We supply handling arms to machine builders, who set them beside their moulding machines and machining centres and sell the two together. We want a floor-mounted six-axis robot arm that takes workpieces out of one machine and hands them to the next.

1. Payload: 10 kg at the tool face, with its centre of mass up to 100 mm in front of the face and 50 mm off its axis. Reach is 2.1 m from the first axis to the tool face. The arm works three shifts.
2. Speed: at least 90°/s on the three main axes and 240°/s on the three wrist axes.
3. It sweeps at least 270° round its column.
4. The outer 800 mm must pass through a round opening of 220 mm, whatever the roll of the wrist.
5. Repeatability: ±0.1 mm.
6. Mass: no more than 260 kg.
7. It stands on our plinth, on four M16 anchors on a 340 mm square. Our grippers have six M5 screws and one 5 mm pin on a 50 mm circle, and a 12 mm centring spigot. Our cabinet holds the six motor drives on three-phase 380 V, and its floor cable ends in a size 24B plug.
8. Protection: IP40.
9. When power fails, the arm holds its load, and it restarts without a reference run. Any motor can be changed on site without taking a joint apart.
10. The three main axes have mechanical end stops that arrest the loaded arm from full speed.
11. We need 400 a year, at a cost of no more than 9,000 US dollars each without the cabinet.
12. The maker machines, grinds, welds and prints in house. It buys from iron, steel and light-alloy foundries, die casters, forges, moulders, gear cutters, sheet-metal shops and drive makers.

---

**What 10 kg at 2.1 m asks of each axis**

1. I size the axes with the arm stretched out level. Three shifts mean that the static load must stay within rated torque, not peak. I estimate 41 kg for the upper arm, 24 for the elbow, 19 for the forearm and 3 for the wrist, with centres 0.37, 0.80, 1.38 and 1.87 m from J2. The payload's centre is at 2.06 m.
   - J2: (41 × 0.37 + 24 × 0.80 + 19 × 1.38 + 3 × 1.87 + 10 × 2.06) × 9.81 ≈ 850 N m.
   - J3, by the same sum from the elbow: about 300 N m.
   - J5: the load's lever is √(217² + 50²) = 223 mm, so 22 N m, and 23 with the wrist's own weight. J4 sees the same with the wrist bent square.
   - J6: 10 × 9.81 × 0.05 = 5 N m.
   - J1 carries no weight in torque. It turns about 150 kg m².

2. The links are 170 mm from J1 to J2, 730 to the elbow, a rise of 100, 1109.5 to the wrist and 117 to the tool face. Stretched out, that is 170 + 730 + √(1226.5² + 100²) = 2131 mm.

**Carrying the arm without a balancer**

3. A spring balancer or a parallel link would relieve J2. The link would bring the J3 motor and reducer, 13.4 kg, down from the elbow and save 13.4 × 0.73 × 9.81 = 96 N m. Both add bars, pivots and cost. A 2.8 kW motor of 8.8 N m through 121 to 1 gives 8.8 × 121 × 0.85 = 905 N m, above the 850 estimated, so the cost aim decides for neither.

4. The upper arm hangs on one side of the turret, and the J2 motor sits in line on the other. The arm bows outward and the forearm returns to the middle plane, so the payload has no side offset from J1.

5. The upper arm is ductile iron with 9 mm walls, 8 behind the flute. With a section modulus estimated at 91 cm³, the J2 peak of 2695 N m gives 30 MPa. The forearm is aluminium A356. J2 has only 55 N m left, and each kilogram at the forearm's centre takes 13.5, so 4 kg more would use it up.

6. Friction drives the arm at J2. Twelve M10 screws of class 12.9, at about 30 kN each and a mean radius of 64 mm, hold 12 × 30 × 0.15 × 64 = 3460 N m.

**Motors against needs**

7. Cycloidal reducers drive J1 to J3 and strain-wave units J4 to J6. A planetary box with one arc minute of play would already move the tool 0.57 mm at 1.96 m from J2. The reducers' own bearings carry the tilting loads at J1 to J4 and J6. At J5 a ball bearing shares them in the second fork cheek.

| Axis | Needs, N m | Rated / peak, N m | Speed |
|---|---|---|---|
| J1 | 0 static | 980 / 2450 | 110°/s |
| J2 | 850 | 905 / 2695 | 146°/s |
| J3 | 300 | 329 / 987 | 134°/s |
| J4 | 23 | 57 / 171 | 273°/s |
| J5 | 23 | 28 / 57 | 300°/s |
| J6 | 5 | 16 / 34 | 336°/s |

   At rated torque J1 reaches full speed in 1.92 × 150 / 980 = 0.29 s, its motor's own rotor left out. J1 and J2 share one motor type, and J5 and J6 another, which helps the price.

**Five cables through a turning column**

8. A motor in line with J1 would block the cables, and a hose round the column would need a wide loop for 270°. So J1 has a hollow reducer, and its motor stands 105 mm off the axis on a 26-tooth pinion and a 114-tooth gear. The cables rise through a fixed tube of 50.8 mm bore. They coil once in the base, so that J1 twists them over a long length.

9. One 18 mm harness loops past J2, runs inside the upper arm and loops past J3. In the elbow it parts into eight leads. J4 is hollow too, with its motor beside it on a belt, so the wrist leads pass through a 25.4 mm tube.

**A wrist that fits a 220 mm opening**

10. A 98 mm motor in line with J5, behind a reducer seated 50 mm off centre, would reach 148 mm from the forearm's axis. The opening allows 110. Motors at the elbow would need nested shafts where the cables run. I lay both 200 W motors across the forearm's head, with a belt under a flat cover on each side. The covers' crowns lie 85.5 mm from the middle, and their furthest edge about 95, so the head sweeps 191 mm.

11. One belt drives J5. The other drives a cross shaft on the J5 axis, and mitre gears take it round to J6. J5 therefore turns J6 slightly, and the cabinet must correct for it.

**Stopping and knowing where it is**

12. J1 to J3 meet TPU buffers about 2° beyond each end of their ranges. At J2 the peak is 2695 / 0.142 = 19 kN, carried by two 12 mm dowels at 84 MPa.

13. Each motor has a spring brake and an absolute encoder. Two lithium cells, each behind its own diode, keep the count, so one can be changed at a time. Pins, keys and a notch reset the zeros. Encoders on the outputs would help accuracy but cost six more units, so I leave them out.

**Making 400 a year**

- Base, turret and upper arm: cored sand castings in ductile iron. Elbow, forearm, wrist body and covers: A356 castings. At 400 a year, patterns cost far less than die-casting tools, and a welded arm would need jigs and stress relief. The castings have 1.2° of general draft and 2.5 mm of stock on machined faces.
- The turret's cheek is about 60 mm thick and needs risers of its own.
- J1 gears: 16MnCr5, hobbed, hardened and ground.
- Shafts, rings and tool flange: C45, turned. Stop blocks: C45, milled.
- Lids, washers and motor plates: laser-cut sheet in three thicknesses.
- Bought: motors, reducers, belts, mitre gears, bearings, seals, glands, clips, connector and cells.

**Assembly and service**

1. Press the cable tube and its liners into the base.
2. Build the turret with the J1 reducer, gear and motor. Lower it and screw the carrier from inside the base.
3. Fit the J2 reducer, motor and stops, then the upper arm. Draw in the harness on its bars.
4. Build the elbow aside and screw it to the arm.
5. Press the J4 ring's dowel and tube on an anvil, so that no press force passes through the reducer. Screw on the ring.
6. Build the wrist into the forearm, fit motors and belts, and screw the forearm to the ring.
7. Connect, grease with each outlet open, close the covers and set the zeros.

The J2 and J3 input gears pass their shaft seals and come out with the motors. The J1 motor lifts off with its pinion. The other three sit on slotted plates behind covers.

**Check against the brief**

1. Payload and reach: reach is met, 2131 mm against 2100. Torque isn't shown: estimated masses at rest leave 6% at J2, 9% at J3 and 18% at J5. Before release the masses are to be weighed and the mean torque of a working cycle, with acceleration, worked out; an axis that exceeds its rated torque needs a larger drive. Three-shift life: to be worked out from that cycle and tested.
2. Speed: met; the slowest are 110 and 273°/s, against 90 and 240. At full speed J5's motor turns at 5000 rpm and J6's at 3080, above their rated 3000 but under their limit of 6000.
3. Sweep: met, 310° against 270°.
4. Opening: met, 191 mm against 220, over 949 mm of length against 800.
5. Repeatability: to be tested.
6. Mass: not shown. 230 kg is specified against 260, but the pieces are still to be summed and the arm weighed.
7. Interfaces: met, with four 18 mm holes on a 340 mm square, six M5 threads and a 5 mm pin hole on 50 mm, a 12 mm bore and a size 24B socket. The J2 peak alone pulls 2695 / 0.34 / 2 = 4.0 kN on each of two anchors. A gripper with the standard four M6 holes needs an adapter.
8. IP40: to be tested.
9. Holding the load: to be tested; the J2 brake must hold 850 / 121 = 7 N m. Restart and motor change: met by the layout, though J2 and J3 must be drained first, and whatever a motor's brake holds must be propped.
10. End stops: missed. At J2 the dowels take the drive's peak torque; the stops of J1 and J3 are still to be worked out. At full speed J2 carries about 360 J, and stopping that in the pad's 10 mm means 36 kN on average, against 19. The model still has these short buffers and the weaker stops. Before release all three axes need buffers of longer stroke, on stops strong enough to arrest the loaded arm with its motor still driving, and proved by a run into each at full speed with 10 kg. Until then the cabinet's limits must prevent it, and after such a blow the pads are replaced and the stops inspected.
11. Cost: not costed; quotes and in-house hours must be summed against 9,000 dollars before release. No balancer, shared motors, sand castings and no output encoders serve it.

The cables' life in twist and in the two loops is also to be tested.

design.py (build123d, millimetres) builds the pieces and their assembly, and ends with product, the parts list, where each made piece names the folder of its shop programs. Its other words: bodies: what moves as one, the first standing still; joins: how the copies of a body hold; joints: a tree, each at 0 in the pose drawn; couples: gears, screws, belts and cables; cables: drawn only; order: each copy with the way it comes from, and how far; show: about six seconds of the product at work; stands: false if it is held, hung or bolted down; mounted: what a wall, door or bench holds; yearly: how many are made in a year; spec: the ratings, loads, sizes and flows of such a product; drives: what moves each axis; tools: tool points with their payload. Part 1 of 5:

FILE: design.py
"""Six-axis industrial arm, 10 kg at 2.1 m. Each link has its own frame: x forward, z up, the upper arm on the -y side."""

import functools
import math
from typing import NamedTuple

from build123d import *


# ---------------------------------------------------------------- axes
SHOULDER_X, SHOULDER_Z = 170, 494.6
ARM_LENGTH = 730
ELBOW_RISE = 100
FOREARM_LENGTH = 1109.5
FLANGE_X = 117
POSE = {"J1": 0, "J2": 30, "J3": 0, "J4": 0, "J5": 30, "J6": 0}  # from the zero pose; J2, J3 and J5 count up and back
TRAVEL = {"J1": (-155, 155), "J2": (-140, 65), "J3": (-75, 110), "J4": (-180, 180), "J5": (-115, 115), "J6": (-360, 360)}
SPEED = {"J1": 110, "J2": 146, "J3": 134, "J4": 273, "J5": 300, "J6": 336}

HERE = FLOOR = TURRET = Location()
ARM = Pos(SHOULDER_X, 0, SHOULDER_Z) * Rot(0, -POSE["J2"], 0)
ELBOW = ARM * Pos(0, 0, ARM_LENGTH) * Rot(0, -POSE["J3"], 0)
FOREARM = ELBOW * Pos(0, 0, ELBOW_RISE)
WRIST = FOREARM * Pos(FOREARM_LENGTH, 0, 0) * Rot(0, -POSE["J5"], 0)

# ---------------------------------------------------------------- shop sizes
STOCK = 2.5  # left on cast faces that are machined
DRAFT = 1.2
LEAD, RELIEF = 0.5, 1.5  # lead-in chamfers; a step no deeper than a relief has none
SEAL_CONE, SEAL_STARTS = 20, {60: 56, 35: 32, 30: 27.5, 16: 14}  # DIN 3760: a shaft enters its lip seal by a cone of this angle, from this diameter
FIT, SLIP = 0.04, 0.15  # off the diameter of a spigot: ground, and turned or milled
CENTRED = 0.02  # off a spigot that centres a gear, H7/h6
DOWEL_OVER = 0.01  # on the diameter of a dowel pin, m6
OVERRUN = 2  # degrees from each end of the ranges of J1, J2 and J3 to its buffer
THIN_PLATE, PLATE, TAPPED_PLATE = 1.9, 3.04, 4.76  # steel sheet; the thickest carries threads
PITCH = {2.5: 0.45, 3: 0.5, 4: 0.7, 5: 0.8, 6: 1, 8: 1.25, 10: 1.5, 12: 1.75, 14: 2}
CLEARANCE = {3: 3.4, 4: 4.5, 5: 5.5, 6: 6.6, 8: 9, 10: 11, 12: 13.5, 14: 15.5}
CAP_HEAD = {3: (5.5, 2.5), 4: (7, 3), 5: (8.5, 4), 6: (10, 5), 8: (13, 6), 10: (16, 8), 12: (18, 10), 14: (21, 12)}  # ISO 4762: head, key
UP, DOWN, NEAR, FAR, AHEAD, BACK = (0, 0, 1), (0, 0, -1), (0, -1, 0), (0, 1, 0), (1, 0, 0), (-1, 0, 0)


# ---------------------------------------------------------------- places, screws and holes
def spot(origin, axis, x_dir=None):
    """A place whose z runs along axis."""
    return Plane(origin, x_dir or (FAR if abs(axis[0]) > 0.5 else AHEAD), axis).location


def polar(radius, degrees):
    return radius * math.cos(math.radians(degrees)), radius * math.sin(math.radians(degrees))


def circle_of(place, pcd, count, start=0):
    return [place * Pos(*polar(pcd / 2, start + 360 * k / count)) for k in range(count)]


def grid_of(place, points):
    return [place * Pos(*point) for point in points]


def mirrored(*points):
    """Each point and its image across the x axis."""
    return [(x, side * y) for x, y in points for side in ((1, -1) if y else (1,))]


def corners_of(x, y):
    return [(x, y), (-x, y), (-x, -y), (x, -y)]


class Bore(NamedTuple):
    """A drilled hole that starts at place and runs along its -z."""

    place: Location
    d: float
    depth: float
    pitch: float = 0  # tapped
    through: bool = True
    reamed: bool = False


class Screws(NamedTuple):
    """A set of screws: where their heads bear, thread, length, and the thickness that they clamp."""

    places: list
    size: float
    length: float
    grip: float

    def clear(self, skip=0, depth=None):
        return [Bore(p * Pos(0, 0, -skip), CLEARANCE[self.size], depth or self.grip - skip) for p in self.places]

    def tapped(self, through=0):
        depth = through or math.ceil(self.length - self.grip + 2 * PITCH[self.size])
        return [Bore(p * Pos(0, 0, -self.grip), self.size, depth, PITCH[self.size], bool(through)) for p in self.places]


def tapped(places, size, depth, through=False, pitch=None):
    return [Bore(p, size, depth, pitch or PITCH[size], through) for p in places]


def port(place, size, depth):
    """The thread for a taper plug, and the passage behind it."""
    pitch, length, _ = PLUGS[size]
    return [Bore(place, size, length + PLUG_PROUD, pitch, False), Bore(place, PORT_D, depth, through=False)]


def dowel_holes(places, size, depth):
    return [Bore(p, size, depth, through=False, reamed=True) for p in places]


def within(place, holes):
    """Holes of a link as the piece at that place sees them."""
    return [h._replace(place=place.inverse() * h.place) for h in holes]


# ---------------------------------------------------------------- features
def outline(corners, at=Plane.XY):
    """A sketch through corners (x, y) or (x, y, radius)."""
    if sum(a[0] * b[1] - b[0] * a[1] for a, b in zip(corners, [*corners[1:], corners[0]])) < 0:
        corners = corners[::-1]
    with BuildSketch(Plane(at) if isinstance(at, Location) else at) as sketch:
        Polygon(*[c[:2] for c in corners], align=None)
        for x, y, radius in (c for c in corners if len(c) == 3):
            fillet(sketch.vertices().sort_by_distance((x, y, 0))[0], radius)
    return sketch.sketch


def oblong(x0, x1, y0, y1, radius=0, at=Plane.XY):
    return outline([(x, y, radius) if radius else (x, y) for x, y in ((x0, y0), (x1, y0), (x1, y1), (x0, y1))], at)


def disc(d, at=Plane.XY):
    with BuildSketch(Plane(at) if isinstance(at, Location) else at) as sketch:
        Circle(d / 2)
    return sketch.sketch


def turn(profile, at=Location(), mode=Mode.ADD):
    """Revolves corners (radius, z) about the z of a place."""
    axis = Plane(at)
    revolve(outline(profile, Plane(axis.origin, axis.x_dir, -axis.y_dir)), Axis(axis.origin, axis.z_dir), mode=mode)


def cored(steps):
    """The half section of a stepped hole: steps of (diameter, from, to)."""
    return [(0, steps[0][1]), *[(d / 2, z) for d, *ends in steps for z in ends], (0, steps[-1][2])]


def seat_profile(seats):
    """The half section of seats (diameter, depth) that are bored from a face at z = 0, each with its lead-in."""
    points, top = [(0, 0)], 0
    for d, depth in seats:
        points += [(d / 2 + LEAD, -top), (d / 2, -top - LEAD)] if depth - top > RELIEF else [(d / 2, -top)]
        points.append((d / 2, -depth))
        top = depth
    return [*points, (0, -top)]


def bore(place, seats):
    turn(seat_profile(seats), place, Mode.SUBTRACT)


def face_off(place, size=1200, height=40):
    """Takes away all that stands above a place."""
    extrude(oblong(-size / 2, size / 2, -size / 2, size / 2, at=place), height, mode=Mode.SUBTRACT)


def drill(holes):
    tools = [Solid.make_cylinder(h.d / 2, h.depth, Plane(h.place * Pos(0, 0, -h.depth))) for h in holes]
    add(tools, mode=Mode.SUBTRACT)


def zero_slot(place):
    """The floor of a slot that runs out over an edge at place, and inward along -x. A key dropped into two such slots sets a joint's zero."""
    with BuildSketch(Plane(place)) as slot:
        SlotOverall(2 * ZERO_SLOT_L, ZERO_SLOT_W)
    return slot.sketch


def drafted(sketch, up, down=0, mode=Mode.ADD):
    """Extrudes from a parting plane, with draft both ways."""
    for amount in (up, -down):
        if amount:
            extrude(sketch, amount, taper=DRAFT, mode=mode)


def tangent(point, centre, radius, side):
    """Where a line from point touches a circle."""
    reach = math.dist(point, centre)
    angle = math.atan2(point[1] - centre[1], point[0] - centre[0]) + side * math.acos(radius / reach)
    return centre[0] + radius * math.cos(angle), centre[1] + radius * math.sin(angle)


def eased(rows, count):
    """Rows at even steps of their first number, on curves that never overshoot them."""
    rates = [[(v - u) / (b[0] - a[0]) for u, v in zip(a, b)] for a, b in zip(rows, rows[1:])]
    slopes = [rates[0], *([2 * p * q / (p + q) if p * q > 0 else 0 for p, q in zip(a, b)] for a, b in zip(rates, rates[1:])), rates[-1]]
    out = []
    for i in range(count):
        x = rows[0][0] + (rows[-1][0] - rows[0][0]) * i / (count - 1)
        k = max(k for k in range(len(rows) - 1) if rows[k][0] <= x)
        h = rows[k + 1][0] - rows[k][0]
        t = (x - rows[k][0]) / h
        out.append([(1 + 2 * t) * (1 - t) ** 2 * a + t * (1 - t) ** 2 * h * p + t * t * (3 - 2 * t) * b + t * t * (t - 1) * h * q
                    for a, b, p, q in zip(rows[k], rows[k + 1], slopes[k], slopes[k + 1])])
    return out


def oval(x, half, z0, z1, n, count=32, lean=0, swell=lambda degrees: 0):
    """A section across x: n = 2 is an ellipse, 6 nearly square. It leans in from y = 0, and ribs swell it."""
    points, high = [], (z1 - z0) / 2
    for k in range(count):
        c, s = polar(1, 360 * k / count)
        full = (abs(c) ** n + abs(s) ** n) ** (-1 / n)
        y, z, rib = half * full * c, high * full * s, swell(360 * k / count)
        points.append(Vector(x, y + rib * c, z0 + high + z * (1 - lean * abs(y) / high) + rib * s))
    return Wire([Edge.make_spline(points, periodic=True, parameters=list(range(count + 1)))])


# ---------------------------------------------------------------- bought drives
class Motor(NamedTuple):
    frame: float
    flange: float
    stator: float
    brake: float
    tail: float  # the encoder
    pilot: float
    pilot_h: float
    pcd: float
    screw: float
    shaft: float
    shaft_l: float
    end_thread: float
    torque: float
    grams: float
    plugs: tuple  # power and brake, then encoder: distance behind the flange's face, sideways, diameter, height over the axis
    name: str


SERVO = "AC servo motor, 380 V, frame {}, {}, 3000 rpm{}, with 24 V brake and absolute encoder"
BIG_MOTOR = Motor(130, 14, 142, 44, 38, 110, 5, 145, 8, 22, 57, 6, 8.8, 11500, ((116, 0, 30, 112), (166, 0, 30, 88)), SERVO.format(130, "2.8 kW, 8.8 N m", "") + ", with shaft seal")
ELBOW_MOTOR = Motor(80, 8, 108, 37, 25, 70, 3, 90, 6, 19, 35, 6, 3.2, 4100, ((96, 0, 14, 50), (158, 0, 12, 42)), SERVO.format(80, "1 kW, 3.2 N m", ""))
ROLL_MOTOR = Motor(60, 7, 64, 30, 20, 50, 3, 70, 4, 14, 25, 4, 1.27, 1600, ((104, -7, 9, 27), (104, 7, 9, 27)), SERVO.format(60, "400 W, 1.27 N m", ""))
WRIST_MOTOR = Motor(60, 7, 48, 30, 20, 50, 3, 70, 4, 14, 25, 4, 0.64, 1150, ((86, -7, 9, 27), (86, 7, 9, 27)), SERVO.format(60, "200 W, 0.64 N m", " rated and 6000 at most"))
SHAFT_SHOULDER = 2  # over a motor's pilot
KEYWAY = {10: (3, 1.4), 14: (5, 2.3), 19: (6, 2.8), 22: (6, 2.8)}  # DIN 6885 by shaft: width, depth in the hub


class Reducer(NamedTuple):
    """The flange seats on z = 0, the spigot points down, and the output face looks up."""

    flange_d: float
    flange_t: float
    pcd: float
    count: int
    screw: float
    spigot: float
    spigot_l: float
    body: float
    body_h: float
    output: float
    output_h: float
    core: float  # the bore in which the input turns
    ratio: float
    grams: float
    name: str
    sunk: bool = False  # the flange lies below z = 0, and seats on its upper face


J1_UNIT = Reducer(250, 60, 234, 16, 10, 199, 10, 250, 60, 190, 66, 85, 36.75, 19500, "cycloidal reducer, hollow, size 100C, 36.75 to 1, 980 N m")
J2_UNIT = Reducer(244, 20, 222, 12, 10, 182, 11, 198, 79, 170, 84, 34, 121, 17400, "cycloidal reducer, size 110E, 121 to 1, 1078 N m")
J3_UNIT = Reducer(190, 22, 175, 16, 8, 160, 20, 156, 34, 124, 46, 29, 121, 9300, "cycloidal reducer, size 40E, 121 to 1, 412 N m")
J4_UNIT = Reducer(147, 11, 132, 12, 5, 115, 32.5, 115, 24, 97, 27, 45, 50, 3900, "strain wave reducer with hollow shaft and crossed roller bearing, size 32, 50 to 1, 76 N m")
J5_UNIT = Reducer(88, 6, 79, 12, 3, 70, 8, 70, 18, 52, 22, 16, 100, 720, "strain wave reducer, flat, with crossed roller bearing, size 20, 100 to 1, 28 N m", True)
J6_UNIT = Reducer(78, 8, 70, 8, 3, 58, 13, 61, 33, 46, 37, 15, 50, 680, "strain wave reducer with input shaft and crossed roller bearing, size 17, 50 to 1, 16 N m")
CYCLOID_EFFICIENCY, WAVE_EFFICIENCY = 0.85, 0.7
ORING_CORD, ORING_DEPTH, ORING_WIDTH, ORING_Z = 3, 2.5, 4, -5
FACE_RINGS = {J1_UNIT: 100, J2_UNIT: 50, J3_UNIT: 40, J5_UNIT: 42}  # bores of the O-rings in the output faces
RINGED_SPIGOTS = (J1_UNIT, J2_UNIT, J3_UNIT, J6_UNIT)  # carry an O-ring
J1_SEAM, J2_BLEND = (8, 1), 3  # the seam round the J1 case: from its free end, width; the blend at the flange of the J2 case
MOTOR_RING_SEAT = (BIG_MOTOR.pilot + 2 * ORING_WIDTH, ORING_DEPTH)  # for the O-ring round the J1 motor's pilot
BONDED_SEAL_ID, BONDED_SEAL_OD, BONDED_SEAL_T, BONDED_SEAL_WEB, BONDED_SEAL_LIP = 6.7, 11, 1, 8.25, 0.15  # under M6 heads that lie in grease
INPUT_SHORT = 10  # an input ends so far below the output face
RUN = 0.06  # clearance in the bearings of bought units
FLOAT = 0.5  # behind a bearing that its shaft locates
PLUGS = {8: (1, 8, 4), 12: (1.5, 10, 6), 20: (1.5, 10, 10)}  # DIN 906 taper plugs, which bind and seal in their threads: pitch, length, key
SMALL_PLUG, PLUG_D, BELT_PLUG, PLUG_PROUD, PORT_D = 8, 12, 20, 3, 6
ZERO_SLOT_W, ZERO_SLOT_L, ZERO_SLOT_DEPTH = 4, 8, 2

# ---------------------------------------------------------------- base
FOOT_PITCH, FOOT_R, FOOT_H, FOOT_SIDE, ANCHOR_D = 340, 34, 32, 86, 18
SOLE_HALF, SOLE_Z, SOLE_T = 200, 8, 18
FOOT_DOWEL_D, FOOT_DOWEL = 8, (140, 190)
BELL = [(190, 26), (177, 34), (164, 50), (150, 76), (138, 106), (131.5, 140), (129.5, 174)]
BELL_TOP, NECK_R, NECK_TOP = 180, 104, 199
BELL_INSIDE = [(168, 8), (152, 46), (138, 72), (126, 103), (119.5, 138), (118, 156)]
ROOF_Z, ROOF_SEAT_D = 170, 176
BOX_X, BOX_HALF, BOX_TOP, BOX_WALL, BOX_BACK = -246, 108, 160, 10, 14
HATCH_HALF, HATCH_Z, HATCH_H = 84, 85, 102
POST = [(-217, 55), (-140, 36)]  # its sides are radial, and meet the turret's buffer just past each end of J1's range
POST_TOP, POST_CAP, POST_CAP_INSET = 242, 257, 7
LABEL_X, LABEL_Z, LABEL_W, LABEL_H, LABEL_T, LABEL_RIVET = -189, 90, 89, 68, 0.76, 2
LID_W, LID_H, LID_SPLIT, LID_GAP, LID_EDGE = 200, 128, 5, 0.6, 7  # the connector lid lies above the split, the battery lid below it
LID_SPANS = ((LID_SPLIT + LID_GAP / 2, LID_H / 2), (-LID_H / 2, LID_SPLIT - LID_GAP / 2))
SOCKET_Y, SOCKET_CUT, SOCKET_HOLES = 31, (112, 35), (130, 32)  # heavy-duty connector size 24B
SOCKET_MODULES = [(-36, 5, 4, 6, 2.5), (-7, 3, 4, 4.5, 1.6), (18, 5, 5, 2.8, 1), (38, 5, 5, 2.8, 1)]  # motors, brakes, encoders twice: place, columns, rows, pitch, pin
BOARD_AT, BOARD_W, BOARD_H, BOARD_T, BOARD_HOLES, STANDOFF_L = (42, -24), 56, 36, 1.6, (48, 28), 12
CELL_AT, CELL_D, CELL_L = (-38, -22.5), 14.5, 50
CLAMP_T, CLAMP_W, CLAMP_FOOT = 1.21, 30, 12
BOTTOM_D, BOTTOM_PCD = 374, 360  # the plate that shuts the bell
DRAIN_Z, DRAIN_ANGLE, DRAIN_R = 187, 100, 39  # the grease of J1 leaves under the reducer, between two of the carrier's screws
BUNDLE_D, BUNDLE = 28, [(0, -5), (-4.5, 7.8), (-10.6, 0.8), (4.5, 7.8), (10.6, 0.8)]  # how the harness and the leads of J1 and J2 lie in the base tube
BUNDLE_CLIP_X, BUNDLE_BOSS = -104, (-128, -95, -6, 32)  # their clip hangs from a boss in the bell
TWIST_LOOP = [((-39, 33, 94), (0.55, 0.7, -0.45)), ((41, 91, 55), (1, 0.05, -0.2)), ((112, 10, 42), (0, -1, 0)), ((24, -111, 37), (-1, 0, 0)), ((-40, -60, 60), (-0.15, 0.85, 0.45)),
              ((-18, -7, 112), (0.5, 0.35, 0.8)), ((0, 0, 165), UP)]  # then they coil: with 0.95 m free, J1 twists them by 165 degrees a metre

# ---------------------------------------------------------------- turret and J1
J1_SEAT = 261
J1_CARRIER_PCD, J1_CARRIER_COUNT = 150, 9
SKIRT_R, SKIRT_TOP, DRUM_R, DECK_Z = 150, 273, 126, 342
TOOLING_D, TOOLING = 8, [polar(141, 45), polar(141, 158)]  # holes in the skirt for the fixture
LUG_X, LUG_Y, LUG_Z, LUG_SIDE = 70, 175, 277, 20
CHEEK_NEAR, CHEEK_FAR, CHEEK_R = -38, 22, 129
CHEEK_NOSE, CHEEK_BACK = 177, [(-40, 485), (-113, 362), (-113, 300)]
NOSE_POCKET, NOSE_POCKET_DEPTH = [(134, 282, 6), (168, 282, 6), (196, 330, 6), (134, 330, 6)], 15
POCKET_HALF, POCKET_FLOOR, POCKET_TOP, WEB_Y = 52, 344, 424, -22  # the cables part in a pocket over the base tube
HOOD_DEPTH, HOOD_WALL, HOOD_LAP, HOOD_EAR, HOOD_EAR_X = 15, 2.5, 4, 14, 36  # shuts that pocket
ZERO_LUG = (22, 9, 156, 14)  # half widths at foot and tip, height over J2, thickness
ZERO_PIN_R, ZERO_PIN_D, ZERO_PIN_DEPTH = 141, 6, 12  # a pin through a lug into the next link finds the zeros of J2 and J3
J1_ZERO_X, J1_ZERO_LUG = -160, 11  # and that of J1, through a lug of this half width into the post
GEAR_MODULE, PINION_TEETH, WHEEL_TEETH, BACKLASH = 1.5, 26, 114, 0.1
J1_MOTOR_ANGLE, J1_MOTOR_Z, MOTOR_PAD_HALF = 101.25, 356, 67  # between two of the case's screws
J1_MOTOR_XY = polar(GEAR_MODULE * (PINION_TEETH + WHEEL_TEETH) / 2, J1_MOTOR_ANGLE)
WHEEL_Z, WHEEL_W, WHEEL_BORE, WHEEL_PCD, WHEEL_PILOT, WHEEL_SINK = 300, 16, 64, 112, (126, 2), 7
PINION_Z, PINION_W, PINION_HUB, PINION_WASHER = 298, 20, 34, 32
J1_BEARING, J1_BEARING_Z, J1_SEAL = (80, 100, 10), 319, (60, 80, 8)
SEAL_BOSS = (28, 45, 345)  # covers the seal's bore, under the conduit plate: half width, y of its face, top
TUBE_D, TUBE_BORE, TUBE_COLLAR, TUBE_TOP, PRESS = 60, 50.8, (63, 4), 346, 0.08
LINER_BORE, LINER_L, LINER_FLANGE, LINER_PRESS = 44, 12, (55, 3), 0.1  # keep the cables off both mouths of the tube
BUFFER_X, BUFFER_D, BUFFER_L, BUFFER_BORE, BUFFER_PIN, BUFFER_COLLAR = 153, 45, 42, 29.2, 30, (36, 10)
BUFFER_SPIGOT, BUFFER_BOSS, BUFFER_WASHER = 24, (20, 46, 32), 33  # the pin stands so deep in the turret, in a boss: half width, height, y of its face
CONDUIT_Z, CONDUIT_PLATE, CONDUIT_HOLES, CONDUIT_WINDOW = 378, (130, 62), (118, 50), (96, 54)
FITTING_THREAD, FITTING_TAIL, FITTING_BORE, FITTING_D, FITTING_L, FITTING_HEX, FITTING_NUT = 36, 11, 28, 42, 29, 46, 5
HARNESS_D = 18  # eight leads and an earth core in a jacket
P_CLIP_W, P_CLIP_T, P_CLIP_LINER, P_CLIP_BEND, P_CLIP_HOLE, P_CLIP_WIDE, P_CLIP_GAP = 12, 0.8, 1.5, 1.5, 5.3, 14.4, 0.2
P_CLIPS = {6: (11.5, 4, 275), 9: (13, 5.03, 283), 12: (13.5, 5.93, 289), 18: (16.5, 7.5, 296), 28: (22, 9.6, 305)}  # by cable: from it to the screw, whose head must pass the loop, and the rubber's straight run and arc
CLIPPED = {9: [(-100, 368, DOWN), (68, 392, DOWN)], 6: [(-72, 394, DOWN), (68, 412, UP)]}  # the leads of J1 and J2 on the cheek: x, z, side of the screw
TURRET_PLUG_Z, TURRET_PLUG_ANGLE = 300, -77
PINION_WELL = [(48, 62.5), (26, 69)]  # for the pinion and for its screw: the step stays clear of the case's screws

# ---------------------------------------------------------------- J2 and upper arm
J2_SEAT, J2_PAD_D = -16, 184
J2_SEAL = (35, 52, 7)
J2_OUTLET = (40, -74)  # from J2, under the motor
STOP_R, STOP_FROM, STOP_T, STOP_SCREW_R, STOP_SCREW_ANGLES = (126, 158), -109, 50, 142, (-104, -91)
STOP_DOWEL, STOP_DOWEL_L, STOP_DOWEL_ANGLES = 12, 40, (-97.5, -76)  # the dowels take the blow
BACK_STOP_L, BACK_STOP_SCREWS, BACK_STOP_DOWELS = 84, (19, 72), (37, 54)  # the block for the back end lies behind the hub; from its pad
PAD_BAR, PAD_SEAT, PAD_SQUEEZE, PAD_HOLE, PAD_SINK_D = (28, 20), 6, 0.3, 5.1, 10  # a pad is held by 5 x 6 shoulder screws, and gives 10 before the dog reaches their heads
PAD_SCREW_D, PAD_SCREW_L, PAD_SCREW_NECK, PAD_SCREW_HEAD, PAD_SCREW_KEY = 5, 8, (3, 2), (9, 4), 2.5
STOP_PAD = (48, 18)  # length, and between its screws
ARM_PARTING = -165
ARM_ROWS = [(24, -100, 84, -191, -103), (100, -96, 67, -208, -107), (170, -94, 59, -218, -122), (260, -91, 51, -226, -138), (350, -88, 46, -228, -145),
            (450, -85, 46, -223, -147), (550, -81, 55, -212, -145), (640, -76, 66, -197, -138), (712, -71, 70, -178, -130)]  # z, back, front, outer and inner face
ARM_CORNERS, ARM_WALL = (20, 15), 9
FLUTE_WALL = 8  # the core follows the flute, so that the outer wall is even
ARM_FLUTE = [(152, -22, 3, 0.3), (200, -26, 19, 3), (280, -30, 27, 5), (380, -32, 29, 6), (470, -30, 25, 5), (535, -26, 16, 3), (575, -22, 3, 0.3)]  # z, x, half width, depth
HUB_R, HUB_WALL, HUB_FACE, HUB_FLOOR, HUB_RIM = 104, 7, -97, -114, [(-110, -149), (0, -177), (110, -206)]
HEAD_R, HEAD_WALL, HEAD_FACE, HEAD_FLOOR, HEAD_RIM = 76, 7, -112, -139, [(-82, -193), (0, -171), (82, -152)]
HEAD_FLANGE_R, HEAD_FLANGE_T, HEAD_RIBS = 95, 10, (-25, 31, 90, 149, 205)
ARM_LUG_X, ARM_LUG_R = 103, 10
DOG, DOG_FOOT = (15, 118, 158, -50), (26, -98)  # half width, from and to above J2, y of its tip; half width and y of its foot
ARM_PADS, PAD_L, PAD_W, PAD_HOLES = [(-16, 132, -228), (-14, 594, -216)], 74, 26, 49  # x, z, y of the top
ARM_TIES, TIE_GAP = [(-17, 105, -210), (-10, 644, -198)], 74  # screws for the bars that carry the harness's clips
TIE_GRIP, TIE_PAD_D, HARNESS_BAR = 15, 18, (86, 14)
ARM_EARTH = polar(77, 12)  # on the hub's floor
J3_INLET_ANGLE, J3_INLET_R = 115, 10  # drilled between two of the head's ribs to the middle of the reducer
BUMPER_ANGLE, BUMPER_R, BUMPER_W, BUMPER_H, BUMPER_L, BUMPER_WALL = -98, 122, 40, 28, 35, 10  # the buffer of J3 is a saddle on a lug of the arm
BUMPER_FOOT, BUMPER_SCREW_GAP = (70, 138, 23, -152), 14  # under that lug: from and to off J3, half width, y of its root
CLUSTER = [(50, 0), polar(69, -16), (69, 0), polar(69, 16)]
ELBOW_ROW = [(40, -28), (42.5, 0), (40, 28)]
CLUSTER_EDGE, ROW_EDGE = 10.5, 12  # of the washer plates, round their screws

# ---------------------------------------------------------------- elbow, J3 and J4
ELBOW_R, ELBOW_NEAR, ELBOW_FAR, ELBOW_WALL = 105, -110, 130, 7
ELBOW_CROWN = (45, 110, 60)  # the second circle of the far side's outline: x, z, radius
ELBOW_ROWS = [(-81, 99, -40, 236, 4), (-20, 103, -70, 242, 4), (50, 104, -76, 243, 3.8), (100, 101, -43, 236, 3.3), (140, 94, -13, 221, 2.7),
              (175, 86, 8, 202, 2.25), (200, 81, 17, 186, 2.05), (224, 78.5, 21.5, 178.5, 2)]  # x, half width, bottom, top, fullness
NOSE_X, NOSE_WALL = 221, 26
REAR_SLOPE, REAR_OFFSET, REAR_WALL = 55, 112, 12
REAR_COVER, REAR_COVER_H = [(38, 94, 22), (208, 90, 56)], 29  # up the slope, half width, corner radius
REAR_RIM = 14
SIDE_COVER_H, COVER_WALL, SIDE_SCREW_INSET, SIDE_SCREW_ANGLES = 50, 4, 6.5, ((8, 90, 160, 215), (-4, -110))
J3_SEAT, J3_PLATE_Y, J3_PLATE_T, J3_PLATE_PCD, J3_LEDGE_Y, J3_LEDGE_D = -76, -36, 12, 142, -20, 124
J3_HUB_D, J3_HUB_T = 126, 18  # the motor flange's hub keeps the motor's threads blind
J3_OUTLET_ANGLE, J3_OUTLET_Y = 191.25, -52  # between the reducer and the motor flange, and between two of the case's screws
J3_SEAL = (30, 47, 7)
ELBOW_FITTING, FITTING_BOSS_D, FITTING_BOSS_Y, FITTING_PLATE_D, FITTING_PCD = (71, 148), 100, ELBOW_NEAR, 96, 84  # the boss is faced level with the drum, and the arm's zero lug passes over it
TOP_BARS, TOP_BAR_W = [(78, 56, 252), (146, 36, 235)], 20  # x, half length, top
NOSE_LUG, NOSE_PLUG = (212, 192, 16), (194, 86)
PLUG_BOSS_H = 20  # from the face of a plug's boss to its root in the wall
J4_PORT_R, J4_PORT_D, PORT_RING, PORT_RING_SEAT = 65, 4, (5, 1.5), (8.6, 1.15)  # the grease passes the reducer's flange, through an O-ring
BELT_PORT = (172, 93, 127)  # on the far side, for a hook and a gauge at the J4 belt
ELBOW_CHEEK = [(-105, [(60, 50), (104, 50, 12), (130, 128, 40), (108, 180, 16), (60, 180)]), (-70, [(56, 30), (138, 30, 20), (216, 108, 40), (166, 172, 24), (56, 194)])]  # round the gland: y, outline
STOP_BOSS_Y, STOP_BOSS_T = -109, 26
STOP_BOSSES = [[(90, 0), (147, 0, 10), (132, 46, 20), (79, 29)], [(90, 0), (136, 0, 4), (120, -25, 10), (86, -22)]]  # for the lower and the upper end of J3, each from the flank that the buffer meets
RING_D, RING_END, RING_WEB, RING_RECESS, RING_SPIGOT = 158, 277, 12, 88, (104, 4)
RING_PCD, RING_SKIRT = 72, [(150, 17), (118, 24)]
ROLL_TUBE, ROLL_TUBE_BORE, ROLL_TUBE_END, ROLL_TUBE_COLLAR = 31, 25.4, 158, (34, 2)
ROLL_BORE, ROLL_INPUT_D, ROLL_INPUT_PCD = 36, 54, 45
ROLL_MOTOR_X, ROLL_PLATE_HALF, ROLL_PLATE_HIGH, ROLL_BOSS_Y = 155, 55, 30, 47

# ---------------------------------------------------------------- belts, round-tooth 5 mm
BELT_PITCH, BELT_W, BELT_BACK, BELT_LAND = 5, 9, 1.168, 0.572
BELT_TOOTH = [(0.58, 1.94), (1.07, 1.6), (1.43, 0.97), (1.6, 0)]
GROOVE_W, GROOVE_DEPTH, GROOVE_TIP_R = 3.3, 2.16, 0.5  # the tips clear the roots of the belt's teeth, as in ISO 13050, H5M
PULLEY_FACE, PULLEY_FLANGE, PULLEY_RIM, BELT_PLANE = 11, 1.5, 2.5, 20  # the belt runs 20 from the motor's face
CAP_D, CAP_T = 36, THIN_PLATE
BELTS = {"J4": (28, 36, 56), "J5": (20, 20, 69), "J6": (20, 22, 95)}  # teeth of the motor's pulley, the driven pulley and the belt


def pitch_radius(teeth):
    return teeth * BELT_PITCH / (2 * math.pi)


def belt_centres(joint):
    r1, r2 = map(pitch_radius, BELTS[joint][:2])
    free = BELTS[joint][2] * BELT_PITCH - math.pi * (r1 + r2)
    return (free + math.sqrt(free**2 - 8 * (r2 - r1) ** 2)) / 4


def belt_runs(joint):
    """Pitch radii, and the slope and length of the straight runs."""
    r1, r2 = map(pitch_radius, BELTS[joint][:2])
    slope = math.asin((r2 - r1) / belt_centres(joint))
    return r1, r2, slope, belt_centres(joint) * math.cos(slope)


def pulley_places(joint, belt):
    """The motor's pulley and the driven one, turned so that their grooves take the belt's teeth."""
    r1, r2, slope, run = belt_runs(joint)
    first, second = (90 + math.degrees(slope + along / r) for along, r in ((BELT_PITCH / 2, r1), (run % BELT_PITCH - BELT_PITCH / 2, r2)))
    return belt * Rot(0, 0, first), belt * Pos(belt_centres(joint), 0, 0) * Rot(0, 0, second)


# ---------------------------------------------------------------- forearm and wrist
ROOT_T, ROOT_PCD, FOREARM_WALL = 22, 140, 6.5
ROOT_SPOT, ROOT_SPOT_D, ROOT_SPOT_W, ROOT_SPOT_R, ROOT_WASHER = 1, 45, 4, 84.2, (16, 8.4, 1.6)  # a disc cutter reaches round the flange and faces the seat of each ISO 7089 washer
ROOT_DOWEL, ROOT_DOWEL_L = 6, 20  # clocks the forearm on the ring
LEAD_CLIP_D, LEAD_CLIP_X, LEAD_CLIP_Z, LEAD_CLIP_GRIP = 12, 868, 44, 13  # the twist of J4 ends at a clip under the forearm's roof
NUT_PLATE = (-4.5, 6.5, -10, 10)  # about its thread; the clip's loop keeps it from turning
FOREARM_ROWS = [(294, 62, 62, 2, 15), (340, 55, 55, 2, 13), (390, 49.5, 49.5, 2, 10), (460, 45, 45, 2, 8), (580, 42, 42, 2, 7), (700, 43, 43, 2, 7), (780, 47, 46, 2.1, 6),
                (830, 54, 50, 2.4, 3.5), (878, 70, 55, 3, 0), (920, 87, 58.5, 4.2, 0), (960, 96, 60, 5.8, 0), (1010, 100, 60, 7, 0), (1175, 100, 60, 7, 0)]  # x, half width, half height, fullness, rib
FLUTE_HALF, RIB_FORK, RIB_FORK_L = 21, (6, 16), 110  # degrees: half a flute between two ribs, floor and rim of the fork in which a rib parts round its screw; length of that fork
FOREARM_PAD = (432, 20, 30, 59)  # x, length, width, top
FORK_HALF, FORK_R, FORK_X, FORK_GAP, FORK_RING = 70, 60, 1025, 44, (50, 42)
BAY_FLOOR, BAY_SEAT, BAY_INSET, BAY_BOSS_R = 52, 50, 6, 5.5
MOTOR_WINDOW, LEDGE = (893, 1018.5, 31.5), (915, 1021, 44.5)
FINGER_NOTCHES = {-1: (972, 1002), 1: (916, 945)}  # by side: over the sockets of the motor whose tail lies there
OVAL = [(-125, 59), (-160, 57), (-190, 51.5), (-210, 42.5), (-223, 28), (-229, 0)]  # the cover's rear half, from J5
OVAL_R, OVAL_H, OVAL_EDGE, OVAL_CROWN, OVAL_SEAT, GASKET_T = 59, 15, 3, 17, 3, 0.5
OVAL_SCREWS = mirrored((51, 0), (-30, 51), (-126, 51), (-201, 39))
PLATE_EARS, PLATE_SLOTS, SLOT_TRAVEL = (-7, 27, 43.5), mirrored((1, 37), (19, 37)), 3
WRIST_R, WRIST_HALF, WRIST_NOSE_X, WRIST_CAVITY, WRIST_WEB = 44, 40, 61, 43, 6
J5_OUTPUT_PCD, J5_SHAFT = 34, 10
J5_WASHER = (42, 25)  # spreads the load of the screws on the web
J5_BEARING, J5_BEARING_Y, CROSS_BEARING, CROSS_SEAL = (60, 78, 10), -45, (12, 24, 6), (16, 24, 5)
TRUNNION_PCD, TRUNNION_COLLAR, TRUNNION_NOSE, TRUNNION_BORE, CROSS_COLLAR = 51, 64, 32, 21, 15
TRUNNION_END = J5_BEARING[2] - J5_BEARING_Y
MITRE_MODULE, MITRE_TEETH, MITRE_FACE, MITRE_FRONT, MITRE_BACK, MITRE_HUB, MITRE_BORE = 1.5, 20, 6, 11, 30, 24, 8
SET_SCREW_Z, SHAFT_FLAT = 24, 3.5
TOOL_D, TOOL_T, TOOL_SCREW_PCD, TOOL_PILOT = 60, 21, 28, 12
TOOL_PCD, TOOL_THREAD, TOOL_COUNT, TOOL_DOWEL, TOOL_SINK = 50, 5, 6, 5, 6
MARK_ANGLE, MARK_X, MARK_FLAT, MARK_SIZE, MARK_T, MARK_LINE = 150, 104, 28.5, (18, 11), THIN_PLATE, 1  # J6 is at zero when the notch in this plate meets the line on the case's rib

# ---------------------------------------------------------------- where the drives and covers stand, each in its link's frame
J1_AT = spot((0, 0, J1_SEAT), DOWN)
J2_AT = spot((SHOULDER_X, J2_SEAT, SHOULDER_Z), NEAR)
J3_AT = spot((0, J3_SEAT, 0), NEAR)
J4_AT = spot((NOSE_X, 0, ELBOW_RISE), AHEAD)
J5_AT = spot((FOREARM_LENGTH, BAY_SEAT, 0), NEAR)
J6_AT = spot((WRIST_NOSE_X, 0, 0), AHEAD)
J1_MOTOR_AT = spot((*J1_MOTOR_XY, J1_MOTOR_Z), DOWN, BACK)
J2_MOTOR_AT = spot((SHOULDER_X, CHEEK_FAR, SHOULDER_Z), NEAR, DOWN)
J3_MOTOR_AT = spot((0, J3_PLATE_Y, 0), NEAR, UP)
J4_MOTOR_AT = spot((ROLL_MOTOR_X, 0, ELBOW_RISE + belt_centres("J4")), AHEAD, FAR)
J5_PLATE_AT = spot((FOREARM_LENGTH - belt_centres("J5"), BAY_SEAT, 0), FAR)
J6_PLATE_AT = spot((FOREARM_LENGTH - belt_centres("J6"), -BAY_SEAT, 0), NEAR)
J5_MOTOR_AT, J6_MOTOR_AT = J5_PLATE_AT * Rot(0, 0, -90), J6_PLATE_AT * Rot(0, 0, 90)
LID_AT = spot((BOX_X, 0, HATCH_Z), BACK, NEAR)
LID_INSIDE = LID_AT * Rot(0, 180, 0)
LABEL_AT = Pos(LABEL_X, -BOX_HALF, SOLE_Z) * Rot(90 - DRAFT, 0, 0) * Pos(0, LABEL_Z - SOLE_Z, 0)
CONDUIT_AT = spot((0, CHEEK_NEAR, CONDUIT_Z), NEAR)
STOP_AT = spot((SHOULDER_X, CHEEK_NEAR, SHOULDER_Z), NEAR)
STOP_ENDS = [Rot(0, 0, 90 + end + side * OVERRUN) * Pos(STOP_SCREW_R, side * (DOG[0] + PAD_BAR[1])) for end, side in zip(TRAVEL["J2"], (-1, 1))]  # the blocks' ends lie parallel to the dog's flanks
PADS_AT = [STOP_AT * end * spot((0, 0, STOP_T / 2), way) for end, way in zip(STOP_ENDS, (FAR, NEAR))]
BACK_STOP_AT = STOP_AT * STOP_ENDS[1]
HOOD_AT = spot((0, CHEEK_FAR - 1, POCKET_FLOOR), FAR, BACK)
BOTTOM_AT = spot((0, 0, SOLE_Z), DOWN)
LINERS_AT = [spot((0, 0, ROOF_Z + 1), DOWN), Pos(0, 0, TUBE_TOP)]
SOCKET_Z = HATCH_Z + SOCKET_Y
BUFFER_AT = spot((BUFFER_X, 0, J1_SEAT), DOWN)
HUB_AT, HEAD_AT = spot((0, HUB_FLOOR, 0), NEAR), spot((0, HEAD_FLOOR, ARM_LENGTH), NEAR)
CLUSTERS_AT = [HUB_AT * Rot(0, 0, angle) for angle in (90, 210, 330)]
ROWS_AT = [HEAD_AT * Rot(0, 0, angle) for angle in (0, 180)]
J3_PLATE_AT = spot((0, J3_PLATE_Y, 0), NEAR)
FITTING_AT = spot((ELBOW_FITTING[0], FITTING_BOSS_Y, ELBOW_FITTING[1]), NEAR)
SIDE_AT = spot((0, ELBOW_FAR, 0), FAR)
REAR_AT = Rot(0, -REAR_SLOPE, 0) * Pos(0, 0, REAR_OFFSET)
BUMPER_AT = spot((0, HEAD_FACE, ARM_LENGTH), NEAR) * Rot(0, 0, BUMPER_ANGLE) * Pos(BUMPER_R, 0) * Rot(180, 0, 0)
STOP_BOSSES_AT = [spot((0, STOP_BOSS_Y + STOP_BOSS_T, 0), NEAR) * Rot(0, 0, BUMPER_ANGLE - end - side * OVERRUN) * Pos(0, -side * BUMPER_W / 2) for end, side in zip(TRAVEL["J3"], (-1, 1))]
BARS_AT = [spot((x, y + TIE_GRIP, z), FAR) for x, z, y in ARM_TIES]
CHEEK_CLIPS_AT = {d: [spot((x, CHEEK_FAR - 1, z), FAR, side) for x, z, side in rows] for d, rows in CLIPPED.items()}
BUNDLE_CLIP_AT = spot((BUNDLE_CLIP_X, 0, SOCKET_Z + BUNDLE_D / 2 + P_CLIP_LINER + P_CLIP_T), DOWN, FAR)
HARNESS_CLIPS_AT = [place * Pos(0, 0, TAPPED_PLATE) for place in BARS_AT]
LEAD_CLIP_AT = spot((LEAD_CLIP_X, 0, LEAD_CLIP_Z), DOWN, FAR)
ELBOW_SLOT_AT = spot((NOSE_X, RING_D / 2 - ZERO_SLOT_DEPTH, ELBOW_RISE), FAR)
RING_SLOT_AT = spot((RING_D / 2 - ZERO_SLOT_DEPTH, 0, 1), AHEAD, DOWN)
FORK_SLOT_AT = spot((FOREARM_LENGTH, FORK_GAP, FORK_R - ZERO_SLOT_DEPTH - 1), UP, NEAR)
WRIST_SLOT_AT = spot((0, WRIST_HALF, WRIST_R - ZERO_SLOT_DEPTH), UP, FAR)
RING_AT = spot((NOSE_X, 0, 0), AHEAD)
GASKETS_AT = [spot((FOREARM_LENGTH, side * FORK_HALF, 0), (0, side, 0)) for side in (-1, 1)]
OVALS_AT = [place * Pos(0, 0, GASKET_T) for place in GASKETS_AT]
TRUNNION_AT = spot((0, 0, 0), NEAR)
TOOL_AT = spot((FLANGE_X, 0, 0), AHEAD)
MARK_AT = spot((MARK_X, 0, 0), AHEAD) * Rot(0, 0, MARK_ANGLE) * spot((MARK_FLAT, 0, 0), AHEAD)
WHEEL_AT = Pos(0, 0, WHEEL_Z) * Rot(0, 0, J1_MOTOR_ANGLE + 180 / WHEEL_TEETH)
J1_ROTOR_AT = spot((*J1_MOTOR_XY, J1_MOTOR_Z), DOWN, (*polar(-1, J1_MOTOR_ANGLE), 0))
BELTS_AT = {"J4": spot((ROLL_MOTOR_X + BELT_PLANE, 0, ELBOW_RISE + belt_centres("J4")), AHEAD, DOWN), "J5": J5_PLATE_AT * Pos(0, 0, BELT_PLANE), "J6": J6_PLATE_AT * Pos(0, 0, BELT_PLANE)}
PULLEYS_AT = {joint: pulley_places(joint, place) for joint, place in BELTS_AT.items()}
CROSS_AT = WRIST.inverse() * FOREARM * PULLEYS_AT["J6"][1] * Pos(0, 0, -BAY_SEAT - BELT_PLANE)
CROSS_TURN = math.degrees(math.atan2(Plane(CROSS_AT).x_dir.Z, Plane(CROSS_AT).x_dir.X))
MITRE_AT = spot((0, 0, 0), AHEAD, NEAR) * Rot(0, 0, 180 / MITRE_TEETH - CROSS_TURN)


def lifted(place, z):
    return place * Pos(0, 0, z)


def behind(place, z=0):
    """The place turned over, z behind it."""
    return place * Pos(0, 0, -z) * Rot(180, 0, 0)


def case_screws(place, unit, length, start=0):
    return Screws(circle_of(lifted(place, unit.flange_t), unit.pcd, unit.count, start), unit.screw, length, unit.flange_t)


def motor_screws(place, motor, length):
    return Screws(circle_of(behind(place, motor.flange), motor.pcd, 4, 45), motor.screw, length, motor.flange)


def plate_screws(place, points, size, length, thickness=PLATE):
    return Screws(grid_of(lifted(place, thickness), points), size, length, thickness)


def draw_screw(place, unit, motor, behind_seat, length):
    """Draws a reducer's input gear onto the shaft of a motor whose face lies so far behind the reducer's seat."""
    head = unit.output_h - INPUT_SHORT + BONDED_SEAL_T
    return Screws([lifted(place, head)], motor.end_thread, length, head + behind_seat - motor.shaft_l)


def pad_screws(place, gap):
    """Their shoulders seat on the metal, and their heads only keep the pad."""
    return Screws(grid_of(place, mirrored((0, gap / 2))), 4, PAD_SCREW_L, 0)


def clip_screws(clips, length=10):
    """clips: places by the cable's diameter."""
    tabs = 2 * P_CLIP_T + P_CLIP_GAP
    return Screws([place * Pos(P_CLIPS[d][0], 0, tabs) for d, same in clips.items() for place in same], 5, length, tabs)

def egg(inset=0.0):
    """The far side of the elbow, in the frame of its cover: each circle, and the angle at which the flanks touch them."""
    x, z, r = ELBOW_CROWN
    return ((0, 0), ELBOW_R - 2.6 - inset), ((x, -z), r - 2.6 - inset), math.degrees(math.atan2(-z, x)), math.degrees(math.acos((ELBOW_R - r) / math.hypot(x, z)))


def side_screw_points():
    (_, big), ((x, y), small), _, _ = egg(SIDE_SCREW_INSET)
    return [*(polar(big, angle) for angle in SIDE_SCREW_ANGLES[0]), *((x + u, y + v) for u, v in (polar(small, angle) for angle in SIDE_SCREW_ANGLES[1]))]


CARRIER_Z = J1_SEAT - J1_UNIT.output_h
J2_FACE, J3_FACE, J5_FACE = J2_SEAT - J2_UNIT.output_h, J3_SEAT - J3_UNIT.output_h, BAY_SEAT - J5_UNIT.output_h
SIDE_SEAT, REAR_SEAT = 4, 5
REAR_SCREWS = mirrored((REAR_COVER[0][0] + 6, 60), (118, 86), (REAR_COVER[1][0] - 6, 32))

# Screws that turn with a shaft, and those in motor plates and pads, go in with thread locker; that of the J5 case's also seals their through holes
J1_CASE_SCREWS = case_screws(J1_AT, J1_UNIT, 75)
J1_CARRIER_SCREWS = Screws(circle_of(spot((0, 0, ROOF_Z), DOWN), J1_CARRIER_PCD, J1_CARRIER_COUNT), 12, 45, CARRIER_Z - ROOF_Z)
J1_MOTOR_SCREWS = motor_screws(J1_MOTOR_AT, BIG_MOTOR, 30)
WHEEL_SCREWS = Screws(circle_of(lifted(WHEEL_AT, WHEEL_W - WHEEL_SINK), WHEEL_PCD, 6), 6, 16, WHEEL_W - WHEEL_SINK - WHEEL_PILOT[1])
PINION_END = lifted(J1_ROTOR_AT, J1_MOTOR_Z - PINION_Z)
PINION_SCREW = plate_screws(PINION_END, [(0, 0)], BIG_MOTOR.end_thread, 16)
BUFFER_END = lifted(BUFFER_AT, BUFFER_COLLAR[1] + BUFFER_L)
BUFFER_SCREW = plate_screws(lifted(BUFFER_AT, -BUFFER_SPIGOT - 1), [(0, 0)], 12, 100, 1 + BUFFER_SPIGOT + BUFFER_COLLAR[1] + BUFFER_L + PLATE)
BOTTOM_SCREWS = Screws(circle_of(lifted(BOTTOM_AT, THIN_PLATE), BOTTOM_PCD, 6, 30), 4, 10, THIN_PLATE)
HOOD_SCREWS = plate_screws(HOOD_AT, [(side * HOOD_EAR_X, POCKET_TOP - POCKET_FLOOR + HOOD_LAP + HOOD_EAR / 2) for side in (-1, 1)], 4, 10, HOOD_WALL)
CONNECTOR_LID_SCREWS, BATTERY_LID_SCREWS = (plate_screws(LID_AT * Pos(0, (low + high) / 2), corners_of(LID_W / 2 - LID_EDGE, (high - low) / 2 - LID_EDGE), 5, 12, TAPPED_PLATE) for low, high in LID_SPANS)
SOCKET_SCREWS = Screws(grid_of(LID_AT * Pos(0, SOCKET_Y, TAPPED_PLATE + 5), corners_of(SOCKET_HOLES[0] / 2, SOCKET_HOLES[1] / 2)), 4, 10, 5)
CLAMP_AT, BOARD_ON = LID_INSIDE * Pos(*CELL_AT), LID_INSIDE * Pos(*BOARD_AT, STANDOFF_L - TAPPED_PLATE)
CLAMP_HALF = CELL_D + CLAMP_T + 1
CLAMP_SCREWS = plate_screws(CLAMP_AT, [(side * (CLAMP_HALF + 7), 0) for side in (-1, 1)], 3, 5, CLAMP_T)
BOARD_SCREWS = plate_screws(BOARD_ON, corners_of(BOARD_HOLES[0] / 2, BOARD_HOLES[1] / 2), 3, 6, BOARD_T)
EARTH_XY, LUG_HOLE, LUG_W, LUG_T, LUG_L, LUG_TUBE, LUG_BORE, LUG_BARREL = (-76, 16), 4.3, 8, 1.6, 18, 4.2, 2.6, 7  # the earth lug
EARTH_AT = LID_INSIDE * Pos(*EARTH_XY) * Rot(0, 0, 90)
EARTH_SCREW = plate_screws(EARTH_AT, [(0, 0)], 4, 6, LUG_T)
ARM_EARTH_AT = HUB_AT * Pos(*ARM_EARTH) * Rot(0, 0, 110)
ARM_EARTH_SCREW = plate_screws(ARM_EARTH_AT, [(0, 0)], 4, 6, LUG_T)
LABEL_RIVETS = grid_of(lifted(LABEL_AT, LABEL_T), corners_of(LABEL_W / 2 - 4, LABEL_H / 2 - 4))
CONDUIT_SCREWS = plate_screws(CONDUIT_AT, corners_of(CONDUIT_HOLES[0] / 2, CONDUIT_HOLES[1] / 2), 5, 12)
J2_CASE_SCREWS = case_screws(J2_AT, J2_UNIT, 40)
J2_MOTOR_SCREWS = motor_screws(J2_MOTOR_AT, BIG_MOTOR, 25)
J2_DRAW_SCREW = draw_screw(J2_AT, J2_UNIT, BIG_MOTOR, CHEEK_FAR - J2_SEAT, 65)
CLIP_SCREWS, BUNDLE_CLIP_SCREW = clip_screws(CHEEK_CLIPS_AT), clip_screws({BUNDLE_D: [BUNDLE_CLIP_AT]})
HARNESS_CLIP_SCREWS = clip_screws({HARNESS_D: HARNESS_CLIPS_AT}, 8)
LEAD_NUT_AT = clip_screws({LEAD_CLIP_D: [LEAD_CLIP_AT]}).places[0]
LEAD_CLIP_SCREW = Screws([behind(LEAD_NUT_AT, LEAD_CLIP_GRIP + CLIP_SCREWS.grip)], 5, 20, LEAD_CLIP_GRIP)
STOP_SCREWS = Screws(grid_of(lifted(STOP_AT, STOP_T - 10), [polar(STOP_SCREW_R, a) for a in STOP_SCREW_ANGLES]), 10, 60, STOP_T - 10)
BACK_SCREWS = STOP_SCREWS._replace(places=grid_of(lifted(BACK_STOP_AT, STOP_SCREWS.grip), [(0, y) for y in BACK_STOP_SCREWS]))
STOP_DOWELS_AT = grid_of(STOP_AT, [polar(STOP_SCREW_R, a) for a in STOP_DOWEL_ANGLES])
BACK_DOWELS_AT = grid_of(BACK_STOP_AT, [(0, y) for y in BACK_STOP_DOWELS])
PAD_SCREWS, BACK_PAD_SCREWS = (pad_screws(place, STOP_PAD[1]) for place in PADS_AT)
HUB_SCREWS = Screws([p for place in CLUSTERS_AT for p in grid_of(lifted(place, PLATE), CLUSTER)], 10, 35, J2_FACE - HUB_FLOOR + PLATE)
HEAD_SCREWS = Screws([p for place in ROWS_AT for p in grid_of(lifted(place, PLATE), ELBOW_ROW)], 14, 40, J3_FACE - HEAD_FLOOR + PLATE)
TIE_SCREWS = Screws([spot((x + side * TIE_GAP / 2, y, z), NEAR) for x, z, y in ARM_TIES for side in (-1, 1)], 6, 20, TIE_GRIP)
J3_CASE_SCREWS = case_screws(J3_AT, J3_UNIT, 40)
J3_PLATE_SCREWS = Screws(circle_of(lifted(J3_PLATE_AT, J3_PLATE_T + BONDED_SEAL_T), J3_PLATE_PCD, 6), 6, 25, J3_PLATE_T + BONDED_SEAL_T)
J3_MOTOR_SCREWS = motor_screws(J3_MOTOR_AT, ELBOW_MOTOR, 16)
J3_DRAW_SCREW = draw_screw(J3_AT, J3_UNIT, ELBOW_MOTOR, J3_PLATE_Y - J3_SEAT, 50)
FITTING_SCREWS = Screws(circle_of(lifted(FITTING_AT, PLATE), FITTING_PCD, 4), 4, 12, PLATE)
SIDE_SCREWS = plate_screws(SIDE_AT, side_screw_points(), 5, 12, SIDE_SEAT)
REAR_COVER_SCREWS = plate_screws(REAR_AT, REAR_SCREWS, 4, 12, REAR_SEAT)
BUMPER_SCREWS = pad_screws(lifted(BUMPER_AT, BUMPER_L - BUMPER_WALL) * Rot(0, 0, 90), BUMPER_SCREW_GAP)
NOSE_SCREW = Screws([spot((NOSE_LUG[0], 0, NOSE_LUG[1]), AHEAD)], 6, 10, 0)
J4_CASE_SCREWS = case_screws(J4_AT, J4_UNIT, 20, 15)
RING_SCREWS = Screws(circle_of(lifted(RING_AT, J4_UNIT.output_h + RING_WEB), RING_PCD, 12), 5, 20, RING_WEB)
ROOT_WASHERS_AT = circle_of(spot((RING_END + ROOT_T - ROOT_SPOT, 0, 0), AHEAD), ROOT_PCD, 6, 30)
ROOT_SPOTS_AT = circle_of(spot((RING_END + ROOT_T - ROOT_SPOT, 0, 0), AHEAD), 2 * ROOT_SPOT_R, 6, 30)
ROOT_SCREWS = Screws([lifted(place, ROOT_WASHER[2]) for place in ROOT_WASHERS_AT], 8, 35, ROOT_T - ROOT_SPOT + ROOT_WASHER[2])
ROOT_DOWEL_AT = spot((RING_END, ROOT_PCD / 2, 0), AHEAD)
J4_MOTOR_SCREWS = motor_screws(J4_MOTOR_AT, ROLL_MOTOR, 12)
J4_PLATE_SCREWS = Screws(grid_of(behind(J4_MOTOR_AT), corners_of(ROLL_BOSS_Y, 9)), 5, 12, TAPPED_PLATE)
ROLL_PULLEY_AT = behind(PULLEYS_AT["J4"][1])
ROLL_PULLEY_SCREWS = Screws(circle_of(lifted(ROLL_PULLEY_AT, PULLEY_FACE / 2), ROLL_INPUT_PCD, 6, 5), 4, 20, PULLEY_FACE + PULLEY_FLANGE)
J5_CASE_SCREWS = Screws(circle_of(behind(J5_AT, J5_UNIT.flange_t), J5_UNIT.pcd, J5_UNIT.count, 15), 3, 12, J5_UNIT.flange_t)
J5_WASHER_AT = spot((0, J5_FACE - WRIST_WEB, 0), NEAR)
J5_OUTPUT_SCREWS = Screws(circle_of(lifted(J5_WASHER_AT, THIN_PLATE), J5_OUTPUT_PCD, 8, 22.5), 4, 16, WRIST_WEB + THIN_PLATE)
TRUNNION_SCREWS = Screws(circle_of(lifted(TRUNNION_AT, TRUNNION_END + PLATE), TRUNNION_PCD, 6, 30), 4, 25, TRUNNION_END + PLATE - WRIST_HALF)
J5_MOTOR_SCREWS, J6_MOTOR_SCREWS = (motor_screws(place, WRIST_MOTOR, 12) for place in (J5_MOTOR_AT, J6_MOTOR_AT))
J5_PLATE_SCREWS, J6_PLATE_SCREWS = (plate_screws(place, PLATE_SLOTS, 4, 12, TAPPED_PLATE) for place in (J5_PLATE_AT, J6_PLATE_AT))
OVAL_COVER_SCREWS = Screws([p for place in OVALS_AT for p in grid_of(lifted(place, OVAL_SEAT), OVAL_SCREWS)], 4, 12, OVAL_SEAT + GASKET_T)
J6_CASE_SCREWS = case_screws(J6_AT, J6_UNIT, 16, MARK_ANGLE + 180 / J6_UNIT.count)
TOOL_SCREWS = Screws(circle_of(lifted(TOOL_AT, -TOOL_SINK), TOOL_SCREW_PCD, 6), 5, 20, FLANGE_X - TOOL_SINK - WRIST_NOSE_X - J6_UNIT.output_h)
MARK_SCREWS = plate_screws(MARK_AT, [(-4, 0), (4, 0)], 3, 6, MARK_T)

# Each room that holds grease has an inlet and an outlet; the outlet stays open while grease is pumped in
TURRET_PLUG_AT = Rot(0, 0, TURRET_PLUG_ANGLE) * spot((DRUM_R + 1, 0, TURRET_PLUG_Z), AHEAD)
J1_OUTLET_AT = Rot(0, 0, DRAIN_ANGLE) * spot((NECK_R, 0, DRAIN_Z), AHEAD)
HUB_PLUG_AT = lifted(HUB_AT, 8)
J2_OUTLET_AT = spot((SHOULDER_X + J2_OUTLET[0], CHEEK_FAR, SHOULDER_Z + J2_OUTLET[1]), FAR)
J3_INLET_AT = lifted(HEAD_AT, (HEAD_FLOOR - J3_FACE) / 2) * Rot(0, 0, J3_INLET_ANGLE) * spot((HEAD_R - 0.5, 0, 0), AHEAD)
J3_OUTLET_AT = spot((0, J3_OUTLET_Y, 0), NEAR) * Rot(0, 0, J3_OUTLET_ANGLE) * spot((ELBOW_R - 1, 0, 0), AHEAD)
NOSE_PLUGS_AT = [spot((NOSE_PLUG[0], side * NOSE_PLUG[1], ELBOW_RISE), (0, side, 0)) for side in (-1, 1)]
J4_PORTS_AT = circle_of(J4_AT, 2 * J4_PORT_R, 2)
MITRE_PLUGS_AT = [spot((0, 0, WRIST_R), UP), spot((-WRIST_R, 0, 0), BACK)]
BELT_PORT_AT = spot(BELT_PORT, FAR)


# ================================================================ base
def flare(points, closing):
    """Revolves a curve through points, closed by straight lines."""
    with BuildSketch(Plane.XZ) as section:
        with BuildLine():
            Spline(*points)
            Polyline(points[-1], *closing, points[0])
        make_face()
        fillet(section.vertices().sort_by_distance((*closing[0], 0))[0], 5)
    return Solid.revolve(section.sketch.face(), 360, Axis.Z)


@functools.cache
def bell():
    return flare(BELL, [(BELL[-1][0] - 0.1, BELL_TOP), (NECK_R, BELL_TOP), (NECK_R - 0.5, NECK_TOP + STOCK), (0, NECK_TOP + STOCK), (0, SOLE_Z + 2), (BELL[0][0] + 1, SOLE_Z + 2)])


def post_outline(inset, z):
    (x0, y0), (x1, y1) = POST
    return outline([(x0 + inset, inset - y0, 4), (x1 - inset, inset - y1, 4), (x1 - inset, y1 - inset, 4), (x0 + inset, y0 - inset, 4)], Plane.XY.offset(z))
